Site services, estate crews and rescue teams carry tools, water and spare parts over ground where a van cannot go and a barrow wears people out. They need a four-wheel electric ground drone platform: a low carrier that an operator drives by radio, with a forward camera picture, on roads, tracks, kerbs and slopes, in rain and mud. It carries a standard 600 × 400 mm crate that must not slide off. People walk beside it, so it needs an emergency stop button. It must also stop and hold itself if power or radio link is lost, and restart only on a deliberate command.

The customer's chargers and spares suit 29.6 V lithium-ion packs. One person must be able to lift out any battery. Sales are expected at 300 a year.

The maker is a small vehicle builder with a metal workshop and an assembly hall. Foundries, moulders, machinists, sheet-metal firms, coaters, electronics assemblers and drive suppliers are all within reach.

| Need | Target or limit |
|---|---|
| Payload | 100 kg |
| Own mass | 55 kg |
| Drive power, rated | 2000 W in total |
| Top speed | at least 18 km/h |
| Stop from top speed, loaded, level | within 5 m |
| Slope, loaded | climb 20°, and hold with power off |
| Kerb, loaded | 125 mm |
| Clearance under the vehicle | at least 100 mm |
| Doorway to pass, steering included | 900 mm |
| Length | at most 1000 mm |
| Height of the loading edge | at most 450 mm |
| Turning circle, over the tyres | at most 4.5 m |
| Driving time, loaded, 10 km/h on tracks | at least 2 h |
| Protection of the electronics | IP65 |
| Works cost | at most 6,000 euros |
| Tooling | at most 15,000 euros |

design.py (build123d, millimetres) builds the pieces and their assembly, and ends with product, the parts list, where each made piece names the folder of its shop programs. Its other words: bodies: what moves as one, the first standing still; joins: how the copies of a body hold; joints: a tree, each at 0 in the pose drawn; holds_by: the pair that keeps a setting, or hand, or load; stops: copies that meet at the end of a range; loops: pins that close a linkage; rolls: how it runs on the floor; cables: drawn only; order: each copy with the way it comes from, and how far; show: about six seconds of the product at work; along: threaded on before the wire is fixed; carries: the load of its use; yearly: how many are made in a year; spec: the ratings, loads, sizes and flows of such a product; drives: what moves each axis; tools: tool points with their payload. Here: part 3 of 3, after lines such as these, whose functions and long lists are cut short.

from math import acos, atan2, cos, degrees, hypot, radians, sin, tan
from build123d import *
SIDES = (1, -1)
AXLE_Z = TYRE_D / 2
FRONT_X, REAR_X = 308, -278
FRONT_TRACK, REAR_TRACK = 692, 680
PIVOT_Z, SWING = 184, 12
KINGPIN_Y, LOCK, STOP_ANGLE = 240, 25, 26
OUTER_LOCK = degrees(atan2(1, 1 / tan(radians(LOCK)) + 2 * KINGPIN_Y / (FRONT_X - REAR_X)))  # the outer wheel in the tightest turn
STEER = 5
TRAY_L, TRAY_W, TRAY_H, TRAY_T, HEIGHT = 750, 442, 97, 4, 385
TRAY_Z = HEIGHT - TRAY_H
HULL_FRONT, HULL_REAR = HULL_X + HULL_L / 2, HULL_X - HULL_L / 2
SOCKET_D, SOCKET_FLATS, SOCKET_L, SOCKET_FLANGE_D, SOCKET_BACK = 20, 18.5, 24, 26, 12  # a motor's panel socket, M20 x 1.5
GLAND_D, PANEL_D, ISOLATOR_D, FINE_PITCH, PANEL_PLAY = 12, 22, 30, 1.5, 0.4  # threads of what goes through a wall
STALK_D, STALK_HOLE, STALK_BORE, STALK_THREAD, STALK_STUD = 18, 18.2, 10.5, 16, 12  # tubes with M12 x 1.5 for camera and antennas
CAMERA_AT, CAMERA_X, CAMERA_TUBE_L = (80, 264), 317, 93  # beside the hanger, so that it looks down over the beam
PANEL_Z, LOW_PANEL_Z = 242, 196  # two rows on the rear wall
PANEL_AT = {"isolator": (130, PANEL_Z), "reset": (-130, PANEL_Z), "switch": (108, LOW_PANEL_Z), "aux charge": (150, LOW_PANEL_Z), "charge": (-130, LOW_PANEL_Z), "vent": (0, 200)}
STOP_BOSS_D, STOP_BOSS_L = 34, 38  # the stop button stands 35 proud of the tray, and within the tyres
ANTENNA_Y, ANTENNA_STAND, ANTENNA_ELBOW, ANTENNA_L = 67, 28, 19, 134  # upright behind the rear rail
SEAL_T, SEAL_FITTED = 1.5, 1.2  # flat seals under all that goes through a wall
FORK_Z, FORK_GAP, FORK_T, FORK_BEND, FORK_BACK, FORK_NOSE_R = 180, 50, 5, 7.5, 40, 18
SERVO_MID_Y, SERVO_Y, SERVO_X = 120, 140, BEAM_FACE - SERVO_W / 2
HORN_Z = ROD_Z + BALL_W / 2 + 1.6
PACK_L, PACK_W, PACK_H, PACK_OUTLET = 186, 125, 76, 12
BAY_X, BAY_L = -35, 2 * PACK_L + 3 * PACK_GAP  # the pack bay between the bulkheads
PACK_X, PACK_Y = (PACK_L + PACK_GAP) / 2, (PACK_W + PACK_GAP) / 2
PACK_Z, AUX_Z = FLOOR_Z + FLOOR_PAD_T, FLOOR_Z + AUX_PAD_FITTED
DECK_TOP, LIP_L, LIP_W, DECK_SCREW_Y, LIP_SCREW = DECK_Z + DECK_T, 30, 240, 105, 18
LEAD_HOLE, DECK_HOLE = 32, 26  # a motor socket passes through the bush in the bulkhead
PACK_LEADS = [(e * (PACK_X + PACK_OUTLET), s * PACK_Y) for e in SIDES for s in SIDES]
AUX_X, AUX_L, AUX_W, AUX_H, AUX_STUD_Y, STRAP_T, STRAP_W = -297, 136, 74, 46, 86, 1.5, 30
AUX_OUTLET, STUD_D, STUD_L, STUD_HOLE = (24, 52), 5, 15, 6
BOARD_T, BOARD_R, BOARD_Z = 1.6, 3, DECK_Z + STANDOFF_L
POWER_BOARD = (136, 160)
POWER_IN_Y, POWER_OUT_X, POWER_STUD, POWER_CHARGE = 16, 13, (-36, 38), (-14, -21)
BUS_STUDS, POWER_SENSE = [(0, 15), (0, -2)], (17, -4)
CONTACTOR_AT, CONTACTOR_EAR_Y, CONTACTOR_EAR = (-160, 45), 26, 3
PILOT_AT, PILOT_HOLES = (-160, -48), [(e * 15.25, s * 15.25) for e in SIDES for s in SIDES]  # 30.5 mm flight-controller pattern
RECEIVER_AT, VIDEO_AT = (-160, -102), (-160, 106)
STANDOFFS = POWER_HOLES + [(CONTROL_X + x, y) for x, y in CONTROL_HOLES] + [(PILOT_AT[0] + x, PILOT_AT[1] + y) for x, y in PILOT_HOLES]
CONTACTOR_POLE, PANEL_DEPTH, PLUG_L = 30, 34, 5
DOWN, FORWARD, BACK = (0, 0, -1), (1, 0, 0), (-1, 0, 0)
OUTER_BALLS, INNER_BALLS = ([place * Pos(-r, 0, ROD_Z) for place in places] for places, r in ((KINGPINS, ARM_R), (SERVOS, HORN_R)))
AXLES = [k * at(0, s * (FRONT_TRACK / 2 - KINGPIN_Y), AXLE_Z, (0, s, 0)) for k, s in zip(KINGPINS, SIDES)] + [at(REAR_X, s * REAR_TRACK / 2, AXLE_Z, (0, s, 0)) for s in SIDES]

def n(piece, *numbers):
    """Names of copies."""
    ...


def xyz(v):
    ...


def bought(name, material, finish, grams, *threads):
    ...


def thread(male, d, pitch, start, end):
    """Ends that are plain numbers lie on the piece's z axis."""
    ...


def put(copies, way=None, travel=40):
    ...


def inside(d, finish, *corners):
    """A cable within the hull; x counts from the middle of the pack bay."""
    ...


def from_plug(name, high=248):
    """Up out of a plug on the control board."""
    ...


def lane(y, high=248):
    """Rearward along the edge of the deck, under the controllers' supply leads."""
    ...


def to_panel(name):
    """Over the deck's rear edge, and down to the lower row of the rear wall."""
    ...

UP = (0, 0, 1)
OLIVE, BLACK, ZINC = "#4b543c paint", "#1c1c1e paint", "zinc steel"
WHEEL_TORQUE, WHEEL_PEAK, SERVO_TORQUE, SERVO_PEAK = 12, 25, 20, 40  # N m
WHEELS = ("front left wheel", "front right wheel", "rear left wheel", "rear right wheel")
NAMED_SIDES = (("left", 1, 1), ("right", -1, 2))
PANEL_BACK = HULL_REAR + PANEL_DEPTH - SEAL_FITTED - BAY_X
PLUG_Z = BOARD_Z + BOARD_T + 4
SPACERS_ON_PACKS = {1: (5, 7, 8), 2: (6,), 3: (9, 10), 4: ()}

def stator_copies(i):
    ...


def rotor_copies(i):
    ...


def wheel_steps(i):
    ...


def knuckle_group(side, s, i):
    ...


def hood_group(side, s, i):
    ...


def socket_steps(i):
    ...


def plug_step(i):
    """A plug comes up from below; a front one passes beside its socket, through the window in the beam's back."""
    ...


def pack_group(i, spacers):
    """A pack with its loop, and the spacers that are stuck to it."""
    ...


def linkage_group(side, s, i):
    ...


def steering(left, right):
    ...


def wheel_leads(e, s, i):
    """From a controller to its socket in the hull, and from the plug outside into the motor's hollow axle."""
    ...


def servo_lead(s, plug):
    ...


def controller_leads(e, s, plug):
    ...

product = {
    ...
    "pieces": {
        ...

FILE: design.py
        "Contactor": bought("contactor 48 V 150 A, coil 12 V 4 W, with precharge resistor", "PBT", "black plastic", 190),
        "Autopilot": bought("autopilot 5 V 1 W with inertial sensors, CAN and rover firmware", "FR4", "black plastic", 20),
        "Receiver": bought("radio receiver 915 MHz 5 V 0.5 W", "ABS", "black plastic", 6),
        "Video transmitter": bought("video transmitter 5.8 GHz 12 V 6 W", "aluminium", "#b02a20 paint", 30),
        "Camera": bought("sealed camera 170 degrees 12 V 1 W, on an M12 stud", "aluminium", "black plastic", 15, thread(True, GLAND_D, FINE_PITCH, 0, -STALK_STUD)),
        "Isolator": bought("battery isolator switch 48 V 150 A, M30", "PA6", "red plastic", 120, thread(True, ISOLATOR_D, FINE_PITCH, 0, -20)),
        "Stop button": bought("emergency stop button 22 mm, latching, 24 V 5 A", "PA6", "red plastic", 45, thread(True, PANEL_D, FINE_PITCH, 0, -PANEL_DEPTH)),
        "Reset button": bought("momentary push button 22 mm, 24 V 2 A", "stainless steel", "stainless steel", 30, thread(True, PANEL_D, FINE_PITCH, 0, -20)),
        "Power switch": bought("latching push switch 22 mm, 36 V 20 A", "stainless steel", "stainless steel", 35, thread(True, PANEL_D, FINE_PITCH, 0, -20)),
        "Charge socket": bought("charging socket 22 mm, two poles, 40 A, with cap", "PA6", "black plastic", 25, thread(True, PANEL_D, FINE_PITCH, 0, -20)),
        "Aux charge socket": bought("charging socket 22 mm, three poles, 10 A, with cap", "PA6", "black plastic", 25, thread(True, PANEL_D, FINE_PITCH, 0, -20)),
        "Vent": bought("watertight membrane vent M12 x 1.5", "PA6", "black plastic", 2, thread(True, GLAND_D, FINE_PITCH, 0, -9)),
        "Antenna": bought("flexible whip antenna on a swivel elbow with M12 stud and SMA pigtail", "TPU", "black plastic", 22, thread(True, GLAND_D, FINE_PITCH, 0, -STALK_STUD)),
        "Isolator nut": bought("panel nut M30 x 1.5", "PA6", "black plastic", 3, thread(False, ISOLATOR_D, FINE_PITCH, 0, 5)),
        "Panel nut": bought("panel nut M22 x 1.5", "brass", "nickel", 8, thread(False, PANEL_D, FINE_PITCH, 0, 4)),
        "Gland nut M20": bought("gland lock nut M20 x 1.5", "PA6", "black plastic", 2, thread(False, SOCKET_D, FINE_PITCH, 0, 5)),
        "Gland nut M12": bought("gland lock nut M12 x 1.5", "PA6", "black plastic", 1, thread(False, GLAND_D, FINE_PITCH, 0, 4)),
        "Lead clip": bought("snap-in cable clip 7 mm, M5", "PA6", "black plastic", 2),
        "Pivot seal": bought("bonded sealing washer M12, steel with an NBR lip", "steel", ZINC, 2),
        **{piece: bought(f"push-in cable bush for a {d} mm hole", "PA6", "black plastic", 1) for piece, d in (("Lead bush", LEAD_HOLE), ("Deck bush", DECK_HOLE))},
        **{piece: bought(f"flat sealing washer M{d} x {SEAL_T} thick", "rubber EPDM", "black rubber", 0.2)
           for piece, d in (("Isolator seal", ISOLATOR_D), ("Panel seal", PANEL_D), ("Gland seal M20", SOCKET_D), ("Gland seal M12", GLAND_D))},
        "Gasket spacer": bought("spacer washer 6.4 x 12 x 2", "stainless steel", "stainless steel", 1),
        "Servo gland": {"bought": "GLAND M12", "finish": "black plastic"},
        **{piece: {"bought": name, "finish": ZINC} for piece, name in {
            "Flange nut": "CLINCH M6", "Deck nut": "CLINCH M5", "Clinch stud": "STUD M5x15", "Standoff": "STANDOFF M3x10", "Tray screw": "ISO7380 M6x14", "Servo screw": "ISO7380 M6x16", "Horn screw": "ISO4762 M5x12",
            "Clip screw": "ISO7380 M5x12", "Deck screw": "ISO7380 M5x8", "Board screw": "ISO7380 M3x6", "Hood screw": "ISO4762 M8x16", "Hood washer": "ISO7089 M8", "Pivot bolt": "ISO4762 M12x150", "Kingpin bolt": "ISO4017 M12x80",
            "Horn bolt": "ISO4762 M6x25", "Arm bolt": "ISO4762 M6x40", "Stop screw": "ISO4026 M5x20", "Stop nut": "ISO4035 M5", "Lock nut M5": "ISO7040 M5", "Lock nut M6": "ISO7040 M6", "Lock nut M12": "ISO7040 M12",
            "Jam nut": "ISO4035 M6", "Lock nut M8": "ISO7040 M8", "Axle nut": "ISO10511 M16x1.5", "Axle washer": "ISO7089 M16", "Ball washer": "ISO7089 M6", "Stud washer": "ISO7089 M5"}.items()},
    },
    "bodies": {
        "hull": ["Hull tub-1"],
        "beam": ["Beam plate-1", "Beam back-1", "Stop plate-1", "Pivot tube-1", *n("Bush", 1, 2), *n("Kingpin fork", 1, 2), *n("Kingpin sleeve", 1, 2), *n("Kingpin bolt", 1, 2), *n("Lock nut M12", 2, 3),
                 *n("Stop screw", 1, 2, 3, 4), *n("Stop nut", 1, 2, 3, 4), *n("Servo case", 1, 2), *n("Servo screw", *range(1, 9)), *n("Lead clip", 1, 2), *n("Clip screw", 1, 2), *n("Lock nut M5", 13, 14)],
        **{f"{side} knuckle": [f"{piece}-{i}" for piece in ("Knuckle tube", "Knuckle arm", "Knuckle web", "Knuckle plate", "Rod spacer", "Arm bolt", "Axle washer", "Axle nut")]
           + n("Bush", 2 * i + 1, 2 * i + 2) + n("Rod ball", 2 * i) + n("Lock nut M6", i + 2) + stator_copies(i) for side, s, i in NAMED_SIDES},
        **{f"{side} horn": [f"{piece}-{i}" for piece in ("Servo shaft", "Horn", "Horn bolt", "Ball washer", "Lock nut M6")] + n("Horn screw", *range(4 * i - 3, 4 * i + 1)) + n("Rod ball", 2 * i - 1) for side, s, i in NAMED_SIDES},
        **{f"{side} tie rod": n("Tie rod", i) + n("Rod end", 2 * i - 1, 2 * i) + n("Jam nut", 2 * i - 1, 2 * i) for side, s, i in NAMED_SIDES},
        **{wheel: rotor_copies(i) for i, wheel in enumerate(WHEELS, 1)},
    },
    # Welds are MIG fillets (TIG on the tray, spots on the mounts). The hull's seams are welded watertight, and its flanges are ground level.
    # All cut edges are deburred before welding: small pieces are tumbled, and long blanks are brushed on both faces while they are flat.
    # Screws without a lock nut are set with medium thread lock, which also seals the housings' threads.
    "joins": [
        *[[piece, "Hull tub-1", "weld"] for piece in ("Front wall-1", "Rear wall-1", "Axle bulkhead-1", "Pack bulkhead-1", *n("Controller mount", 1, 2), *n("Strap mount", 1, 2), *n("Nose rib", 1, 2))],
        *[[piece, "Front wall-1", "weld"] for piece in ("Pivot boss-1", "Camera tube-1", "Nose arm-1", "Nose lid-1", *n("Nose rib", 1, 2))],
        *[[piece, "Rear wall-1", "weld"] for piece in ("Stop boss-1", *n("Antenna boss", 1, 2))],
        ["Hanger-1", "Nose arm-1", "weld"], ["Nose lid-1", "Nose arm-1", "weld"], ["Nose lid-1", "Hanger-1", "weld"], ["Axle bulkhead-1", "Rear wall-1", "weld"],
        *[[rib, "Tray-1", "weld"] for rib in n("Tray rib", 1, 2, 3)],
        *[[piece, plate, "weld"] for piece in ("Pivot tube-1", "Stop plate-1", *n("Kingpin fork", 1, 2)) for plate in ("Beam plate-1", "Beam back-1")],
        ["Beam back-1", "Beam plate-1", "weld"],
        *[[f"{a}-{i}", f"{b}-{i}", "weld"] for i in (1, 2) for a, b in (("Hood root", "Axle hood"), ("Hood end", "Axle hood"), ("Knuckle arm", "Knuckle tube"), ("Knuckle web", "Knuckle tube"),
                                                                      ("Knuckle arm", "Knuckle plate"), ("Knuckle web", "Knuckle plate"))],
        *[[f"Bush-{i}", seat, "press"] for i, seat in enumerate(["Pivot tube-1"] * 2 + ["Knuckle tube-1"] * 2 + ["Knuckle tube-2"] * 2, 1)],
        # Clinch nuts, studs and standoffs hold by the sheet that flows into their undercuts
        *[[f"Flange nut-{i}", sheet, "press"] for i, sheet in enumerate(["Hull tub-1"] * 6 + ["Front wall-1"] * 2 + ["Rear wall-1"] * 2, 1)],
        *[[f"Deck nut-{i}", sheet, "press"] for i, sheet in enumerate(["Pack bulkhead-1"] * 2 + ["Axle bulkhead-1"] * 2, 1)],
        *[[f"Clinch stud-{i}", sheet, "press"] for i, sheet in enumerate(n("Controller mount", 1, 1, 2, 2) * 2 + n("Strap mount", 1, 2) + n("Deck", 1, 1), 1)],
        *[[f"Standoff-{i + 1}", "Deck-1", "press"] for i in range(len(STANDOFFS))],
        *[[bush, "Axle bulkhead-1", "press"] for bush in n("Lead bush", 1, 2)], *[[bush, "Deck-1", "press"] for bush in n("Deck bush", 1, 2, 3, 4)],  # they snap in behind barbs
        *[[root, "Hull tub-1", "glue"] for root in n("Hood root", 1, 2)],  # a bed of polyurethane sealant; the four screws carry the load
        *[[piece, "Hull tub-1", "glue"] for piece in ("Gasket-1", "Floor pad-1", "Aux pad-1")],  # all foam is self-adhesive
        *[[f"Pack spacer-{k}", f"Drive pack-{i}", "glue"] for i, spacers in SPACERS_ON_PACKS.items() for k in spacers],
        *[[f"Pack spacer-{k}", sheet, "glue"] for k, sheet in enumerate(["Pack bulkhead-1"] * 2 + ["Axle bulkhead-1"] * 2, 1)],
        *[[f"Lifting loop-{i}", f"Drive pack-{i}", "glue"] for i in SPACERS_ON_PACKS],  # tape keeps it from sliding along the pack
        *[[piece, "Deck-1", "glue"] for piece in (*n("Top pad", 1, 2), *n("Pack spacer", *range(11, 19)))],
        *[[piece, "Deck-1", "glue"] for piece in ("Receiver-1", "Video transmitter-1")],  # on heat-conducting adhesive tape
        ["Converter-1", "Control board-1", "glue"],  # its pins are soldered into the board as well
    ],
    "joints": [
        {"name": "swing", "type": "hinge", "on": "hull", "moves": "beam", "at": [FRONT_X, 0, PIVOT_Z], "axis": [1, 0, 0], "range": [-SWING, SWING], "holds_by": "load"},
        *[joint for side, s, i in NAMED_SIDES for joint in (
            {"name": f"{side} steering", "type": "hinge", "on": "beam", "moves": f"{side} horn", "at": [SERVO_X, s * SERVO_Y, HORN_Z], "axis": [0, 0, 1], "range": [steering(a, a)[f"{side} steering"] for a in (-LOCK, LOCK)]},
            {"name": f"{side} kingpin", "type": "hinge", "on": "beam", "moves": f"{side} knuckle", "at": [FRONT_X, s * KINGPIN_Y, FORK_Z], "axis": [0, 0, 1], "range": [-STOP_ANGLE - STEER, STOP_ANGLE - STEER]},
            {"name": f"{side} tie rod", "type": "hinge", "on": f"{side} horn", "moves": f"{side} tie rod", "at": xyz(INNER_BALLS[i - 1].position), "axis": [0, 0, 1]})],
        *[{"name": wheel, "type": "hinge", "on": on, "moves": wheel, "at": xyz(axle.position), "axis": xyz(Plane(axle).z_dir * s)}
          for wheel, on, axle, s in zip(WHEELS, ("left knuckle", "right knuckle", "hull", "hull"), AXLES, SIDES * 2)],
    ],
    "loops": [{"between": [f"{side} tie rod", f"{side} knuckle"], "at": xyz(OUTER_BALLS[i - 1].position), "axis": [0, 0, 1]} for side, s, i in NAMED_SIDES],
    "stops": [{"joint": "swing", "at": s * SWING, "between": ["Stop plate-1", f"Buffer-{i}"]} for side, s, i in NAMED_SIDES]
    + [{"joint": f"{side} kingpin", "at": way * STOP_ANGLE - STEER, "between": [f"Knuckle web-{i}", f"Stop screw-{2 * i - (way < 0)}"]} for side, s, i in NAMED_SIDES for way in SIDES],
    # A kingpin gets 30 N m rated and 60 stalled. A motor's peak or its brake asks 20 of it, and bushes and tyre 5 more; a harder knock slips the servo's clutch, and the servo steers back.
    "drives": [{"joint": wheel, "by": [f"Stator-{i}", f"Magnet ring-{i}"], "rated": WHEEL_TORQUE, "peak": WHEEL_PEAK, "speed": 2360, "brake": True} for i, wheel in enumerate(WHEELS, 1)]
    + [{"joint": f"{side} steering", "by": [f"Servo case-{i}", f"Servo shaft-{i}"], "rated": SERVO_TORQUE, "peak": SERVO_PEAK, "speed": 90} for side, s, i in NAMED_SIDES],
    "rolls": {"along": [1, 0, 0], "wheels": [[wheel, f"Tyre-{i}"] for i, wheel in enumerate(WHEELS, 1)]},
    "tools": [{"on": "Tray-1", "at": [0, 0, TRAY_Z + TRAY_T], "payload_kg": 100}],
    "carries": [{"on": ["Tray-1"], "newtons": 981}],

    # Drive rail, 29.6 V, 68 A rated and 120 A peak: four packs, power board, isolator, contactor, power board, four controllers.
    #   The power board has a 40 A fuse for each pack, for each controller and for the charging socket, and a sense lead that takes the packs' voltage to the autopilot.
    #   Each hub motor, its Hall sensors and its brake: a controller of its own, by a lead of 3 x 2.5 mm2, five Hall wires and two brake wires, with a plug outside the hull.
    #   The controllers take their commands by CAN, and report wheel speed, current and temperature. The autopilot warns at 27 V, stops at 25 V, and limits the lock by speed.
    # Auxiliary rail, 29.6 V, 14 A peak, or 17 A with the pack nearly empty: small pack, 20 A fuse on the control board, power switch.
    # Run rail, 24 V, 15 A peak, from the auxiliary rail through the converter and then the run relay: both servos (6.5 A each), and each controller's gate drivers and brake coil (0.5 A to release, half to hold).
    # 12 V, 2 A, from the control board: relays, contactor coil, camera, video transmitter. 5 V, 1 A: autopilot, receiver.
    # The stop button breaks a self-holding relay, which feeds the contactor's coil and the run relay: all six drives lose their supply, and the springs apply the four brakes.
    #   Releasing the button starts nothing. The reset button sets the relay again, and the autopilot, which reads it and has disarmed, needs a new command at zero throttle.
    #   The brakes also hold at standstill, when switched off, and when a pack or fuse fails. When the link is lost or the transmitter's stop is pressed, the autopilot drops contactor and run relay.
    # On the control board, plugs with unlike pins are of unlike series, gender or pin count, so that stop, reset, coil, sense and switch leads cannot be swapped.
    "cables": [
        *[cable for i, (e, s) in enumerate([(e, s) for e in SIDES for s in SIDES], 1) for cable in wheel_leads(e, s, i)],
        servo_lead(1, "SERVO_L"), servo_lead(-1, "SERVO_R"),
        *[cable for e, s, plug in ((1, 1, "FL"), (1, -1, "FR"), (-1, 1, "RL"), (-1, -1, "RR")) for cable in controller_leads(e, s, plug)],
        *[inside(6, "red rubber", (x, y, PACK_Z + PACK_H + 3), (x, y, PLUG_Z), (x, y / PACK_Y * POWER_IN_Y, PLUG_Z), (x / abs(x) * POWER_BOARD[0] / 2, y / PACK_Y * POWER_IN_Y, PLUG_Z)) for x, y in PACK_LEADS],
        *[inside(6, "red rubber", (*stud, BOARD_Z + BOARD_T), (*stud, 262), (-60, y - 57, 262), (-130, y - 40, 266), (-215, y, 262), (-250, y, PANEL_Z + 6), (PANEL_BACK, y, PANEL_Z + 6))
          for stud, y in zip(BUS_STUDS, (PANEL_AT["isolator"][0] + 3.5, PANEL_AT["isolator"][0] - 3.5))],  # fuses to isolator
        inside(8, "red rubber", (PANEL_BACK, PANEL_AT["isolator"][0], PANEL_Z - 6), (-246, PANEL_AT["isolator"][0], PANEL_Z - 6), (-222, CONTACTOR_AT[1], DECK_TOP + CONTACTOR_POLE),
               (CONTACTOR_AT[0] - CONTACTOR_POLE, CONTACTOR_AT[1], DECK_TOP + CONTACTOR_POLE)),
        *[inside(6, "red rubber", (CONTACTOR_AT[0] + CONTACTOR_POLE, CONTACTOR_AT[1] + s * 3, DECK_TOP + CONTACTOR_POLE), (-112, CONTACTOR_AT[1] + s * 3, DECK_TOP + CONTACTOR_POLE),
                 (POWER_STUD[0], s * POWER_STUD[1], DECK_TOP + CONTACTOR_POLE), (POWER_STUD[0], s * POWER_STUD[1], BOARD_Z + BOARD_T)) for s in SIDES],
        inside(5, "red rubber", (*POWER_CHARGE, BOARD_Z + BOARD_T), (*POWER_CHARGE, 260), (-90, -130, 260), *to_panel("charge")),
        inside(3, "grey rubber", *from_plug("SENSE", 256), (*POWER_SENSE, 256), (*POWER_SENSE, BOARD_Z + BOARD_T)),
        inside(5, "red rubber", *from_plug("PACK", 246), *lane(90, 246), (-110, 84, DECK_TOP + 4), (-200, 84, DECK_TOP + 5), (AUX_X - BAY_X + AUX_OUTLET[0], AUX_OUTLET[1], DECK_TOP + 8), (AUX_X - BAY_X + AUX_OUTLET[0], AUX_OUTLET[1], AUX_Z + AUX_H + 3)),
        inside(4, "red rubber", *from_plug("CHARGE", 255), *lane(120, 255), (-125, 140, DECK_TOP + 4), *to_panel("aux charge")),
        inside(5, "red rubber", *from_plug("SWITCH", 260), *lane(98, 260), (-115, 98, PANEL_Z), (-185, 98, PANEL_Z), *to_panel("switch")),
        inside(3, "black rubber", *from_plug("COIL", 264), *lane(84, 264), (-90, 84, DECK_TOP + 24), (-112, CONTACTOR_AT[1] - 10, DECK_TOP + 22), (-122, CONTACTOR_AT[1] - 10, DECK_TOP + 12),
               (CONTACTOR_AT[0] + 22 + PLUG_L, CONTACTOR_AT[1] - 10, DECK_TOP + 12)),
        inside(3, "yellow rubber", *from_plug("STOP", 260), *lane(-92, 260), (-125, -80, PANEL_Z + 6), (-200, -80, PANEL_Z + 6), (-260, 0, PANEL_Z), (HULL_REAR - STOP_BOSS_L - SEAL_FITTED + PANEL_DEPTH - BAY_X, 0, PANEL_Z)),
        inside(3, "blue rubber", *from_plug("RESET", 254), *lane(-99, 254), (-125, -118, DECK_TOP + 4), (-200, -118, PANEL_Z), (-250, *PANEL_AT["reset"]), (PANEL_BACK, *PANEL_AT["reset"])),
        inside(4, "grey rubber", *from_plug("PILOT"), *lane(-85), (-100, -85, DECK_TOP + 5), (-122, PILOT_AT[1] - 4, BOARD_Z + 5), (PILOT_AT[0] + 20, PILOT_AT[1] - 4, BOARD_Z + 5)),
        inside(3, "grey rubber", *from_plug("VIDEO", 251), *lane(112, 251), (VIDEO_AT[0] + 20, 112, DECK_TOP + 5)),
        inside(3, "grey rubber", *from_plug("CAMERA", CAMERA_AT[1]), (225, *CAMERA_AT), (CAMERA_X + SEAL_FITTED - STALK_STUD - BAY_X, *CAMERA_AT)),
        *[inside(2, finish, (x, PILOT_AT[1] - 19, BOARD_Z + 4), (x, -75, BOARD_Z + 4), (x, -85, DECK_TOP + 5), (x, RECEIVER_AT[1] + 9, DECK_TOP + 5))
          for x, finish in ((PILOT_AT[0] - 3, "red rubber"), (PILOT_AT[0], "black rubber"), (PILOT_AT[0] + 3, "grey rubber"))],  # supply, return and signals
        *[inside(2, "black rubber", (x - half, y, DECK_TOP + 6), (-190, y, DECK_TOP + 6), (-275, s * ANTENNA_Y, PANEL_Z), (HULL_REAR - ANTENNA_STAND - SEAL_FITTED + STALK_STUD - BAY_X, s * ANTENNA_Y, PANEL_Z))
          for (x, y), half, s in ((VIDEO_AT, 20, 1), (RECEIVER_AT, 15, -1))],
    ],
    "order": [
        put("Hull tub-1"),
        *[step for side, s, i in NAMED_SIDES for step in (
            {"group": f"{side} strap mount", "steps": [put(n("Strap mount", i)), put(n("Clinch stud", i + 8), DOWN, 15)]}, put(f"@{side} strap mount", UP, 170))],
        *[step for side, s, i in NAMED_SIDES for step in (
            {"group": f"{side} mount", "steps": [put(n("Controller mount", i)), put(n("Clinch stud", 2 * i - 1, 2 * i, 2 * i + 3, 2 * i + 4), (0, s, 0), 15)]}, put(f"@{side} mount", UP, 170))],
        *[step for piece, nuts in (("Axle bulkhead", (3, 4)), ("Pack bulkhead", (1, 2))) for step in (
            {"group": piece, "steps": [put(n(piece, 1)), put(n("Deck nut", *nuts), DOWN, 10)]}, put(f"@{piece}", UP, 170))],
        {"group": "front wall", "steps": [put("Front wall-1"), put("Camera tube-1", FORWARD)]}, put("@front wall", FORWARD),
        {"group": "rear wall", "steps": [put("Rear wall-1"), put(["Stop boss-1", *n("Antenna boss", 1, 2)], BACK)]}, put("@rear wall", BACK),
        put(n("Nose rib", 1, 2), UP, 170), put("Pivot boss-1", FORWARD), put("Nose arm-1", FORWARD), put("Hanger-1", FORWARD), put("Nose lid-1", UP),
        put(n("Flange nut", *range(1, 11)), DOWN, 170),
        put(n("Buffer", 1, 2), DOWN, 20), put(n("Lock nut M8", 1, 2), UP, 70), put(n("Lead bush", 1, 2), BACK, 10),
        put(n("Gland seal M12", 1, 2), FORWARD, 20), put(n("Servo gland", 1, 2), FORWARD, 20), put(n("Gland nut M12", 1, 2), BACK, 15),
        *[step for side in NAMED_SIDES for step in hood_group(*side)],
        *[{"put": copies, "path": [[0, -s * 45, 0], [0, 0, 170]]} for side, s, i in NAMED_SIDES
          for copies in (n("Motor controller", i, i + 2), *[n(piece, 2 * i - 1, 2 * i, 2 * i + 3, 2 * i + 4) for piece in ("Stud washer", "Lock nut M5")])],
        *[step for i in (1, 2, 3, 4) for step in socket_steps(i)],
        # Each axle's nut and washer come threaded on its lead.
        *wheel_steps(3), *wheel_steps(4), plug_step(3), plug_step(4),
        {"group": "beam", "steps": [
            put("Beam plate-1"), put("Pivot tube-1", BACK), put(n("Kingpin fork", 1, 2) + ["Stop plate-1"], BACK), put("Beam back-1", BACK),
            put("Bush-1", FORWARD), put("Bush-2", BACK), put("Pivot sleeve-1", FORWARD, 45), put("Pivot sleeve-2", BACK, 45),
            put(n("Lead clip", 1, 2), BACK), put(n("Clip screw", 1, 2), BACK, 15), put(n("Lock nut M5", 13, 14), FORWARD, 12),
            *[put(n(piece, 2 * i - 1, 2 * i), (0, -s, 0), 25) for side, s, i in NAMED_SIDES for piece in ("Stop screw", "Stop nut")],
            *[put(n("Servo case", i) + n("Servo shaft", i), UP, 100) for i in (1, 2)], put(n("Servo screw", *range(1, 9)), FORWARD, 20)]},
        put("@beam", DOWN, 120), put("Pivot bolt-1", FORWARD, 155), put("Pivot seal-1", BACK, 28), put("Lock nut M12-1", BACK, 26),
        *[step for side in NAMED_SIDES for step in knuckle_group(*side) + linkage_group(*side)], plug_step(1), plug_step(2),
        put(["Floor pad-1", "Aux pad-1"], UP, 170), put("Aux pack-1", UP, 170), put("Aux strap-1", UP, 170), put(n("Stud washer", 9, 10), UP, 170), put(n("Lock nut M5", 9, 10), UP, 170),
        put(n("Pack spacer", 1, 2), BACK, 10), put(n("Pack spacer", 3, 4), FORWARD, 10), *[step for pack in SPACERS_ON_PACKS.items() for step in pack_group(*pack)],
        {"group": "deck", "steps": [
            put("Deck-1"), put(n("Standoff", *range(1, len(STANDOFFS) + 1)) + n("Clinch stud", 11, 12), DOWN, 20), put(n("Deck bush", 1, 2, 3, 4), UP, 10), put(n("Top pad", 1, 2), DOWN, 60),
            put(n("Pack spacer", *range(11, 15)), (0, -1, 0), 10), put(n("Pack spacer", *range(15, 19)), (0, 1, 0), 10),
            put(["Power board-1", "Control board-1", "Autopilot-1", "Contactor-1", "Receiver-1", "Video transmitter-1"], UP), put("Converter-1", UP),
            put(n("Board screw", *range(1, len(STANDOFFS) + 1)) + n("Stud washer", 11, 12), UP, 20), put(n("Lock nut M5", 11, 12), UP, 20)]},
        put("@deck", UP, 100), put(n("Deck screw", 1, 2, 3, 4), UP, 20),
        put(["Isolator seal-1", *n("Panel seal", 1, 2, 3, 4, 5), *n("Gland seal M12", 3, 4, 5)], BACK),
        put(["Isolator-1", "Stop button-1", "Reset button-1", "Power switch-1", "Charge socket-1", "Aux charge socket-1", "Vent-1", *n("Antenna", 1, 2)], BACK),
        put(["Isolator nut-1", *n("Panel nut", 1, 2, 3, 4), "Gland nut M12-3"], FORWARD, 36),
        put("Gland seal M12-6", FORWARD), put("Camera-1", FORWARD), put("Gasket-1", UP), put(n("Gasket spacer", *range(1, 11)), UP, 10),
        {"group": "tray", "steps": [put("Tray-1"), put(n("Tray rib", 1, 2, 3), DOWN)]}, put("@tray", UP), put(n("Tray screw", *range(1, 11)), UP, 20),
    ],
    "show": [
        {"move": steering(0, 0), "seconds": 0.4},
        {"move": {"roll": 700}, "seconds": 1.6},
        {"move": steering(LOCK, OUTER_LOCK), "seconds": 0.7},
        {"move": steering(-OUTER_LOCK, -LOCK), "seconds": 1},
        {"move": steering(0, 0), "seconds": 0.5},
        {"move": {"roll": 0}, "seconds": 1.6},
    ],
    "spec": {
        "size": [860, 810, 385], "grams": 55000, "volts": 29.6, "watts": 2000, "ip": 65,
        "loads": [{"on": "Tray-1", "newtons": 981, "way": DOWN, "at": [0, 0, TRAY_Z + TRAY_T]}],
        # A servo steers its wheel against the motor's peak pull, which acts outboard of the kingpin.
        "work": [{"drive": f"{side} steering", "by": "motor", "out": f"{side} kingpin", "travel": 2 * LOCK, "newtons": round(1000 * WHEEL_PEAK * (FRONT_TRACK / 2 - KINGPIN_Y) / AXLE_Z), "rated": 1000 * SERVO_TORQUE}
                 for side, s, i in NAMED_SIDES],
    },
}
